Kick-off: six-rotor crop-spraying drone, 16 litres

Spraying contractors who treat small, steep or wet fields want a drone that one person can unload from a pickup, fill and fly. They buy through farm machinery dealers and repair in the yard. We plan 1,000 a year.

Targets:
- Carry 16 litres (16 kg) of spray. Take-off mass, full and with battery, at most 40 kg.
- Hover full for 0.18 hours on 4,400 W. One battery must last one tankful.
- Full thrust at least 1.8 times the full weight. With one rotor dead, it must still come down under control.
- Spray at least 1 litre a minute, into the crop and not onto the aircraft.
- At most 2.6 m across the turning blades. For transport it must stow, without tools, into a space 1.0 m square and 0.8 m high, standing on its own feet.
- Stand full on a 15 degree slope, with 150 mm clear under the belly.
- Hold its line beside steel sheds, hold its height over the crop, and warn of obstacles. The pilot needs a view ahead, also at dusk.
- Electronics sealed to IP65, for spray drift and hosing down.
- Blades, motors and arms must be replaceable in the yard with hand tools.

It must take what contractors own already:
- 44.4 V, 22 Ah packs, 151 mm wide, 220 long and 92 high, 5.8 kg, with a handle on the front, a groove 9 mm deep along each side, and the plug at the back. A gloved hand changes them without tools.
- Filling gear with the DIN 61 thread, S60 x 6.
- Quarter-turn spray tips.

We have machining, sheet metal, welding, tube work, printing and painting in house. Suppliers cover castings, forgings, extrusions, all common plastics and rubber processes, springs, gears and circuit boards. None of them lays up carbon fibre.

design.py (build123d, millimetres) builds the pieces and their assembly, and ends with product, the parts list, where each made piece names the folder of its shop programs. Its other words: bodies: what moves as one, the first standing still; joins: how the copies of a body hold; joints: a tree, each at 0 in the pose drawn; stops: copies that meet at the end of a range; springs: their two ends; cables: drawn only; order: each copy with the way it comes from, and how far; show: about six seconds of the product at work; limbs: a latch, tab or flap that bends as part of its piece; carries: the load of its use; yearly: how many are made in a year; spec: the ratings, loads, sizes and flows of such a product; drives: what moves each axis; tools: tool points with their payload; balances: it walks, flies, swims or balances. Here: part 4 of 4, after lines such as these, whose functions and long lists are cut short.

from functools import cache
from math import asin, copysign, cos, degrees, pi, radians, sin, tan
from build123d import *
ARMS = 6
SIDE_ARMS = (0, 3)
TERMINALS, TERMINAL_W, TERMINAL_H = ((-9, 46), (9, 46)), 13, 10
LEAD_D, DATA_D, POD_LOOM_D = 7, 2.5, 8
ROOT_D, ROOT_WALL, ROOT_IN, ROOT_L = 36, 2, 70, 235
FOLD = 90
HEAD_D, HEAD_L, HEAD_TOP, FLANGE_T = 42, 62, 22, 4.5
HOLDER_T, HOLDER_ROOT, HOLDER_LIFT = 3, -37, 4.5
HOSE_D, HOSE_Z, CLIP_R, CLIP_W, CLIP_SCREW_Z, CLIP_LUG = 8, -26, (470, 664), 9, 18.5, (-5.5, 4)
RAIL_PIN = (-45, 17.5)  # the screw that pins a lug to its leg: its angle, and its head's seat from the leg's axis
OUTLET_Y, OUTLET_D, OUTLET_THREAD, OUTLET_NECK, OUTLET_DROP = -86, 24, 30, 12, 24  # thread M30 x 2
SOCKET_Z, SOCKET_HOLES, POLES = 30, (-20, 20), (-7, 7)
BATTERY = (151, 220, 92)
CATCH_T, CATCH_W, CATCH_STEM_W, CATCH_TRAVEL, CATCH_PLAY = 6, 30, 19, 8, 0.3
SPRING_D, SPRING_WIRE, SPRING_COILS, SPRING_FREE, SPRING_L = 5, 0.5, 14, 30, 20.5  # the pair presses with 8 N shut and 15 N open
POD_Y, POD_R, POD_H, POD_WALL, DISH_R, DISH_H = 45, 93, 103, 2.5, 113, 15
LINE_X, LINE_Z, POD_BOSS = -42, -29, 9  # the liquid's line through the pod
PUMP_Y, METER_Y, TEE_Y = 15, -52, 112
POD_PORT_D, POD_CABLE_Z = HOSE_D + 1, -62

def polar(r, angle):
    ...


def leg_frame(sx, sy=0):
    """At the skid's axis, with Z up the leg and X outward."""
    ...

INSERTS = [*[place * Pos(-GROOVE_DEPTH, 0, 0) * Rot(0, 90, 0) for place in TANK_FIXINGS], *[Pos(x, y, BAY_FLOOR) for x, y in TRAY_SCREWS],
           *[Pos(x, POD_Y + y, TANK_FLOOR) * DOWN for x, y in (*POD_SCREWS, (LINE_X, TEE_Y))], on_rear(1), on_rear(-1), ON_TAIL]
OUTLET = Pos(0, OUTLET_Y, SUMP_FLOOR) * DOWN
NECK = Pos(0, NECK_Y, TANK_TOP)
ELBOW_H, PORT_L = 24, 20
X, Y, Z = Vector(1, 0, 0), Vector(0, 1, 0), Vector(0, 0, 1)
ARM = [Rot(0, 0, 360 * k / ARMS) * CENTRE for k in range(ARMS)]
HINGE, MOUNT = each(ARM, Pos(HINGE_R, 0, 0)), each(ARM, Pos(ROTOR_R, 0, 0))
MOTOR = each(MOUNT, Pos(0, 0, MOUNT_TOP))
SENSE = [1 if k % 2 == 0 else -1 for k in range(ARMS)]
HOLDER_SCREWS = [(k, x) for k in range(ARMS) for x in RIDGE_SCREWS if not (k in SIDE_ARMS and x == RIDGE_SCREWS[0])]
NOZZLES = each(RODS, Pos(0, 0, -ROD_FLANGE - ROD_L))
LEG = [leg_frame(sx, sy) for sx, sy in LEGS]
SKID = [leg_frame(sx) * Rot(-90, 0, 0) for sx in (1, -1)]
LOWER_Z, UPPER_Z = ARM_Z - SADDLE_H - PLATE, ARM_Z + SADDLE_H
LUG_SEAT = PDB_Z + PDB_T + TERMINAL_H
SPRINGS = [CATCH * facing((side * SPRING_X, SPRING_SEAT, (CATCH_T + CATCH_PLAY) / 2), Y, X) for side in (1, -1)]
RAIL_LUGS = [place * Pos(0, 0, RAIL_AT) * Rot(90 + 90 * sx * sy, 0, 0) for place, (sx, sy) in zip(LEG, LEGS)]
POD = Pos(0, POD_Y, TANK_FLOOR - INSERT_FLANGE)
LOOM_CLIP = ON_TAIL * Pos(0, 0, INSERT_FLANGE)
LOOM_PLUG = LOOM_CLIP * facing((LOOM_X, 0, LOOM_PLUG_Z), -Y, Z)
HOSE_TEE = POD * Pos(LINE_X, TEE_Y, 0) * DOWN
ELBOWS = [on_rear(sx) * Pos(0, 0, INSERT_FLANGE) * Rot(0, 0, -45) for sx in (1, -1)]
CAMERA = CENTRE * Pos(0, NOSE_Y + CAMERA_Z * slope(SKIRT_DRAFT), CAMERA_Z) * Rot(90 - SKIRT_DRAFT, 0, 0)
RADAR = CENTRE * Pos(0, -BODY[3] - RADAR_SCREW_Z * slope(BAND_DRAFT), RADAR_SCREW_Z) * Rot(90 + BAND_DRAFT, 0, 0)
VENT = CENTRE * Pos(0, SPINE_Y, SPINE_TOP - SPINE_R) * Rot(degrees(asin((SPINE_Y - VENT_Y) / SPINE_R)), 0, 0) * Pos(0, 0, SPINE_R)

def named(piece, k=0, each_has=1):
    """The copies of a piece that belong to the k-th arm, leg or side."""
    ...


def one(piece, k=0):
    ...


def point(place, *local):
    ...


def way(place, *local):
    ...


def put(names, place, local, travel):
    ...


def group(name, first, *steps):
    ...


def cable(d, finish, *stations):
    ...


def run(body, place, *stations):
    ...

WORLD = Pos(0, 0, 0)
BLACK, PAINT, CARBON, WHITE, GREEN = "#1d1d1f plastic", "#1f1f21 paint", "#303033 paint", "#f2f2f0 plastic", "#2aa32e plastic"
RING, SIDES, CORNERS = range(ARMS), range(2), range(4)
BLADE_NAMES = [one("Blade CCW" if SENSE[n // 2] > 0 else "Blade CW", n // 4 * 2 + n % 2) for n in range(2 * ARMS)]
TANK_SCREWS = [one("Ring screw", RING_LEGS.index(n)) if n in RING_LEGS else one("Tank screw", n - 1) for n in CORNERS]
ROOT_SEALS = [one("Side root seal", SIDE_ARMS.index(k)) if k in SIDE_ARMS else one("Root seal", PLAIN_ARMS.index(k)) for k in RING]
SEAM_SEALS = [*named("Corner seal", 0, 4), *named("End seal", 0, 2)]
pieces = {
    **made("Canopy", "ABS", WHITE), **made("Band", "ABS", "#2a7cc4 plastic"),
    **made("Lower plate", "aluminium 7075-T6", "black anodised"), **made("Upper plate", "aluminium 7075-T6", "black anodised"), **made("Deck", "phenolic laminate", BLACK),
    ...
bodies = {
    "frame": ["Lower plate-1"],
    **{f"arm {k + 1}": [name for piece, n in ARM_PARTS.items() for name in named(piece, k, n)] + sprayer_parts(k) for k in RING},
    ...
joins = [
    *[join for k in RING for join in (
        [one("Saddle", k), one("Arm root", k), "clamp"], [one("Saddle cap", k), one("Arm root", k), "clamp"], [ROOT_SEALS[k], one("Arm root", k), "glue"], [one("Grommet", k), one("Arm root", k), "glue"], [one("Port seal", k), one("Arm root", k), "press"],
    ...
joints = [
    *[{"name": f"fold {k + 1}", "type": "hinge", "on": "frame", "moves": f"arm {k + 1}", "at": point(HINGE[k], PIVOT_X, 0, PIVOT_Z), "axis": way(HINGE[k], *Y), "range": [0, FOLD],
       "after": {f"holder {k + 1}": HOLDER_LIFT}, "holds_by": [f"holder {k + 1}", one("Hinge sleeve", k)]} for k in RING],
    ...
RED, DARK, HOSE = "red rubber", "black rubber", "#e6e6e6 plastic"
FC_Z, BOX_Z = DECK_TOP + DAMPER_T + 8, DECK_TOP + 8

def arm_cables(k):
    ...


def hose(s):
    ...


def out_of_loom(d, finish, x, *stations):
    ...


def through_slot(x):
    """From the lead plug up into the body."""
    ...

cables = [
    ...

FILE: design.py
    out_of_loom(4, RED, 0, ((22, PUMP_Y + 21, LINE_Z - 10), -Y)), out_of_loom(1.5, WHITE, 3, ((28, PUMP_Y + 21, LINE_Z - 10), -Y)),
    out_of_loom(2, DARK, -3, ((-12, 50, POD_CABLE_Z), -Y), ((-15, -20, POD_CABLE_Z), -Y), ((LINE_X + 13, METER_Y, LINE_Z), -X)),
    out_of_loom(3, DARK, 2, ((16, 42, -82), (0.3, -1, -0.9)), ((28, 6, -POD_H - DISH_H + 12), -Y)),
    *[c for k in RING for c in arm_cables(k)], *[c for s in SIDES for c in hose(s)],
    *[cable(LEAD_D, colour, *through_slot(pole), *run("frame", WORLD, ((x, y + 18, LUG_SEAT + 4.4), -Y))) for pole, (x, y), colour in zip(POLES, TERMINALS, (RED, DARK))],
    cable(DATA_D, DARK, *through_slot(0), *run("frame", WORLD, ((-1, 103, UPPER_Z - 4), Z), ((-1, 84, FC_Z), -Y), ((-1, 35, FC_Z), -Y))),
    cable(HOSE_D, HOSE, *run("frame", OUTLET, ((-15, 0, OUTLET_DROP), -X)), *run("frame", POD, ((LINE_X, -102, LINE_Z), Y), ((LINE_X, METER_Y - 21, LINE_Z), Y))),
    cable(HOSE_D, HOSE, *run("frame", POD, ((LINE_X, METER_Y + 21, LINE_Z), Y), ((LINE_X, PUMP_Y - 36, LINE_Z), Y))),
    cable(HOSE_D, HOSE, *run("frame", POD, ((LINE_X, PUMP_Y + 36, LINE_Z), Y), ((LINE_X, TEE_Y - PORT_L, LINE_Z), Y))),
]


def root_steps(k):
    return [group(f"root {k + 1}", one("Arm root", k), put(one("Controller board", k), ARM[k], -X, ROOT_L), {"put": [one("Gap filler", k)], "in_place": "poured"}, {"put": [one("Loom tie", k)], "in_place": "tied"},
                  put(one("Grommet", k), ARM[k], X, 20), put(one("Port seal", k), ARM[k], -X, 80), put(ROOT_SEALS[k], ARM[k], -X, 5))]


def arm_steps(k):
    place, name = ARM[k], f"arm {k + 1}"
    s = SIDE_ARMS.index(k) if k in SIDE_ARMS else None
    clips = [] if s is None else [put(one("Hose clip", 2 * s), place, X, 360), put(one("Hose clip", 2 * s + 1), place, X, 160), put(named("Clip screw", s, 2), place, Y, 15)]
    nozzle = [] if s is None else [put(one("Rod socket", s), WORLD, -Z, 10), put(named("Rod screw", s, 2), WORLD, -Z, 15), put(one("Drop rod", s), WORLD, -Z, 45), put([one("Nozzle body", s), one("Nozzle cap", s)], WORLD, -Z, 20), put(one("Collar screw", s), place, -Y, 12)]
    post = [] if s is None else [put(one("Antenna post", s), WORLD, Z, 10), put(one("Post screw", s), WORLD, Z, 60), put(one("Antenna", s), WORLD, Z, 20),
                                 put(one("Antenna screw", 2 * s), place, Y, 12), put(one("Antenna screw", 2 * s + 1), place, -Y, 12)]
    return [
        group(f"head {k + 1}", one("Hinge head", k), put(one("Fork pin", 2 * k), place, Y, 8), put(one("Fork pin", 2 * k + 1), place, -Y, 8)),
        put(f"@head {k + 1}", WORLD, Z, 55), put(one("Hinge clamp", k), WORLD, -Z, 35), put(named("Hinge screw", k, 4), WORLD, -Z, 25),
        group(f"drive {k + 1}", one("Motor mount", k), put(named("Mount insert", k, 4), WORLD, -Z, 12), put(named("Motor bush", k, 4), WORLD, -Z, 25),
              put([one("Motor stator", k), one("Motor winding", k), *named("Motor bearing", k, 2), one("Motor bell", k)], WORLD, Z, 15), put(named("Motor screw", k, 4), WORLD, -Z, 30)),
        group(f"lamp {k + 1}", one("Mount clamp", k), put(one("Lamp lens", k), WORLD, Z, 35), put(one("Lamp board", k), WORLD, Z, 25)),
        group(name, one("Arm tube", k), put(one("Hinge sleeve", k), place, -X, 65), put(one("Sleeve pin screw", k), WORLD, Z, 20), put(one("Sleeve screw", k), place, -Y, 22), put(one("Sleeve nut", k), place, Y, 10), *clips),
        put(f"@{name}", place, X, 25), put(one("Pivot bolt", k), place, -Y, 65), put(one("Pivot nut", k), place, Y, 12), put(one("Holder", k), WORLD, Z, 10),
        put([one("Holder screw", n) for n, (arm, _) in enumerate(HOLDER_SCREWS) if arm == k], WORLD, Z, 15), *post,
        put(one("Tube seal", k), place, X, 15), put(one("Arm plug", k), place, X, 20), put(f"@drive {k + 1}", WORLD, Z, 20), put(f"@lamp {k + 1}", WORLD, -Z, 20), put(named("Mount screw", k, 4), WORLD, -Z, 25), *nozzle,
    ]


def propeller_steps(k):
    washers = named("Blade washer", k, 4)
    return [put(one("Hub", k), WORLD, Z, 10), put(named("Hub screw", k, 4), WORLD, Z, 25), put(named("Blade bush", k, 2), WORLD, Z, 12), put(washers[::2], WORLD, Z, 12), put(BLADE_NAMES[2 * k:2 * k + 2], WORLD, Z, 25), put(washers[1::2], WORLD, Z, 8),
            put(named("Blade spring", k, 2), WORLD, Z, 8), put(one("Hub cap", k), WORLD, Z, 8), put([one("Cap screw", k), *named("Blade bolt", k, 2)], WORLD, Z, 25)]


def gear_steps(s):
    place, legs = leg_frame(1 - 2 * s), (2 * s, 2 * s + 1)
    return [
        *[group(f"lug {n + 1}", one("Rail lug", n), put(named("Lug nut", n, 2), RAIL_LUGS[n], X, 12), put(named("Lug screw", n, 2), RAIL_LUGS[n], -Y, 22)) for n in legs],
        group(f"rail {s + 1}", one("Rail", s), put(f"@lug {legs[0] + 1}", WORLD, -Y, 20), put(f"@lug {legs[1] + 1}", WORLD, Y, 20)),
        put(f"@rail {s + 1}", place, -Z, 380), put([TANK_SCREWS[n] for n in legs], place, X, 35),
        *[put(one("Lug pin screw", n), RAIL_LUGS[n], (*polar(1, RAIL_PIN[0]), 0), 25) for n in legs],
        put([one("Tee half", 2 * n + 1) for n in legs], place, -X, 15), put(one("Skid", s), place, X, 25), put([one("Tee half", 2 * n) for n in legs], place, X, 15),
        put([*named("Tee screw", s, 4), *named("Skid screw", s, 2)], place, X, 35), put(named("Tee nut", s, 6), place, -X, 12),
        put(one("Skid sleeve", 2 * s), SKID[s], -Z, 110), put(one("Skid sleeve", 2 * s + 1), SKID[s], Z, 110),
    ]


def every(piece, count):
    return named(piece, 0, count)


order = [
    {"put": ["Lower plate-1"]}, put(["Lead grommet-1", "Loom grommet-1"], WORLD, Z, 8), put(every("Board spacer", 6), WORLD, Z, 10),
    group("distribution", "Distribution board-1", put(every("Power terminal", 2), WORLD, Z, 10), put(every("Drive plug", 6), WORLD, Z, 10), put(every("Ring terminal", 2), WORLD, Z, 10),
          put(every("Terminal washer", 2), WORLD, Z, 10), put(every("Terminal screw", 2), WORLD, Z, 15)),
    put("@distribution", WORLD, Z, 20), put(every("Pillar", 6), WORLD, Z, 30), put(every("Pillar screw", 6), WORLD, -Z, 25), put(every("Saddle", 6), WORLD, Z, 30), put(every("Saddle screw", 24), WORLD, -Z, 15),
    *[step for k in RING for step in (*root_steps(k), put(f"@root {k + 1}", WORLD, Z, 40))],
    put(every("Saddle cap", 6), WORLD, Z, 30), put("Upper plate-1", WORLD, Z, 30), put(every("Frame bolt", 24), WORLD, Z, 40), put(every("Root screw", 6), WORLD, Z, 15),
    group("band", "Band-1", put(["Lead grommet-2", "Loom grommet-2"], WORLD, -Z, 8), put("Obstacle radar-1", RADAR, Z, 10), put(every("Radar screw", 2), RADAR, -Z, 15), put(SEAM_SEALS, WORLD, Z, 5)), put("@band", WORLD, -Z, 75),
    put(every("Leg socket", 4), WORLD, -Z, 15), put(every("Socket bush", 12), WORLD, -Z, 14), put(every("Socket screw", 12), WORLD, -Z, 26), put(every("Socket nut", 12), WORLD, Z, 60),
    put("Deck-1", WORLD, Z, 10), put(every("Deck screw", 6), WORLD, Z, 15), put(["Damping pad-1", "Power module-1", "Satellite receiver-1", "Radio receiver-1"], WORLD, Z, 10), put("Flight controller-1", WORLD, Z, 20),
    group("canopy", "Canopy-1", put(every("Canopy insert", 4), WORLD, -Z, 12), put(["Camera-1", *every("Headlamp", 2), "Camera lens-1"], CAMERA, Z, 25), put("Vent mesh-1", VENT, Z, 5)), put("@canopy", WORLD, Z, 70), put(every("Canopy screw", 4), WORLD, -Z, 75),
    *[step for n in CORNERS for step in (group(f"leg {n + 1}", one("Leg", n), put(one("Leg guard", n), LEG[n], Z, 170)), put(f"@leg {n + 1}", LEG[n], -Z, 45),
                                         put(one("Leg screw", n), LEG[n], -Y, 22), put(one("Leg nut", n), LEG[n], Y, 10), put(one("Leg bolt", n), LEG[n], -Y, 35), put(one("Leg bolt nut", n), LEG[n], Y, 10))],
    group("catch", "Catch guide-1", put("Battery catch-1", WORLD, Y, 25), put(every("Catch spring", 2), WORLD, Y, 10)),
    group("tray", "Battery tray-1", put(every("Catch nut", 2), WORLD, Y, 10), put(every("Socket mount", 2), WORLD, Y, 8), put(every("Socket mount bush", 2), WORLD, Y, 10),
          put(["Battery socket-1", *every("Battery contact", 2)], WORLD, -Y, 10), put(every("Battery socket screw", 2), WORLD, Y, 15), put("@catch", WORLD, -Y, 15), put(every("Catch screw", 2), WORLD, -Y, 20)),
    group("dish", "Dish-1", put("Height radar-1", WORLD, Z, 20)),
    group("tank", "Tank-1", *[put(one("Tank insert", n), place, Z, 15) for n, place in enumerate(INSERTS)], put("Outlet-1", OUTLET, Z, 10), put("Outlet seal-1", OUTLET, Z, 5), put("Strainer-1", OUTLET, Z, 45),
          put("Filler neck-1", WORLD, Z, 10), put("Hose tee-1", HOSE_TEE, Z, 10),
          *[put(one("Hose elbow", s), ELBOWS[s], Z, 10) for s in SIDES], put("@tray", WORLD, Z, 130), put(every("Tray screw", 4), WORLD, Z, 15),
          put("Loom clip-1", LOOM_CLIP, Z, 10), put("Loom plug-1", LOOM_PLUG, Z, 25), put("Loom screw-1", LOOM_CLIP, Z, 15), put("Pod-1", WORLD, -Z, 50), put("Loom grommet-3", WORLD, Y, 8), put(every("Pod screw", 4), WORLD, -Z, 110), put(["Pump-1", "Pump rotor-1"], WORLD, -Z, 100), put("Flow meter-1", WORLD, -Z, 100), put(every("Pump screw", 6), WORLD, -Z, 100),
          put("@dish", WORLD, -Z, 15), put(every("Dish screw", 4), WORLD, -Z, 25), put("Cap seal-1", WORLD, Z, 5), put("Filler cap-1", WORLD, Z, 25)),
    put("@tank", WORLD, -Z, 530), *[step for s in SIDES for step in gear_steps(s)], put("Lead plug-1", WORLD, Z, 15),
    *[step for k in RING for step in arm_steps(k)], *[step for k in RING for step in propeller_steps(k)],
    {**put("Battery-1", WORLD, -Y, 240), "aside": {"Battery catch-1": [0, 0, -CATCH_TRAVEL]}},
]


def all_arms(joint, value):
    return {f"{joint} {k + 1}": value for k in RING}


product = {
    "name": "Six-rotor crop sprayer, 16 litres",
    "yearly": 1000,
    "pieces": pieces, "bodies": bodies, "joins": joins, "joints": joints,
    "limbs": [{"name": f"holder {k + 1}", "of": one("Holder", k), "box": [[HOLDER_ROOT, -26, -1], [14, 26, HOLDER_T + 1]], "at": point(HINGE[k], HOLDER_ROOT, 0, HEAD_TOP), "axis": way(HINGE[k], *-Y), "range": [0, HOLDER_LIFT]} for k in RING],
    "springs": [{"copy": one("Catch spring", s), "from": ["frame", point(place, 0, 0, 0)], "to": ["catch", point(place, 0, 0, SPRING_L)]} for s, place in enumerate(SPRINGS)],
    "stops": [*[{"joint": f"fold {k + 1}", "at": angle, "between": [one("Hinge sleeve", k), one(piece, k)]} for k in RING for angle, piece in ((0, "Hinge head"), (FOLD, "Hinge clamp"))],
              *[{"joint": "catch", "at": end, "between": ["Battery catch-1", "Catch guide-1"]} for end in (0, CATCH_TRAVEL)]],
    "drives": [*[{"joint": f"rotor {k + 1}", "by": [one("Motor stator", k), one("Motor bell", k)], "rated": 2.3, "peak": 4.7, "speed": 25800, "brake": False} for k in RING],
               {"joint": "pump", "by": ["Pump-1", "Pump rotor-1"], "rated": 0.2, "peak": 0.4, "speed": 21000, "brake": False}],
    "tools": [{"on": "Tank-1", "at": [0, 65, 400], "payload_kg": 16}],
    "balances": True,
    "carries": [{"on": ["Tank-1"], "newtons": 160}],
    "cables": cables, "order": order,
    "show": [
        {"move": {**all_arms("rotor", 2160), "pump": 2880}, "seconds": 3, "steady": True},
        {"move": {f"blade {n + 1}": SENSE[n // 2] * (90 - 180 * (n % 2)) for n in range(2 * ARMS)}, "seconds": 0.7},
        {"move": all_arms("holder", HOLDER_LIFT), "seconds": 0.2}, {"move": all_arms("fold", FOLD), "seconds": 1.2}, {"move": all_arms("fold", 0), "seconds": 1.2}, {"move": all_arms("holder", 0), "seconds": 0.2},
        {"move": {f"blade {n + 1}": 0 for n in range(2 * ARMS)}, "seconds": 0.7},
        {"move": {"catch": CATCH_TRAVEL}, "seconds": 0.3}, {"move": {"battery": BATTERY[1]}, "seconds": 0.8}, {"move": {"battery": 0}, "seconds": 0.8}, {"move": {"catch": 0}, "seconds": 0.2},
    ],
    "spec": {"grams": 20000, "volts": 44.4, "watts": 4400, "run_hours": 0.18,  # the mass, dry and with its battery, is an estimate
             "loads": [{"in": "Tank-1", "bar": 0.05},  # the tank is vented, and bears only its head of water
                       {"on": "Motor stator-1", "newtons": 120, "way": [0, 0, 1], "at": point(MOTOR[0], 0, 0, 0)}],  # a rotor's full thrust
             "flows": [{"of": "water", "bar": 0.05, "in": point(NECK, 0, 0, 0), "out": point(OUTLET, -13, 0, OUTLET_DROP), "bore": 1},
                       *[{"of": "water", "bar": 3.5, "in": point(place, 0, 0, 10), "out": point(place, 0, 0, -52), "bore": 0.8} for place in NOZZLES]]},
}
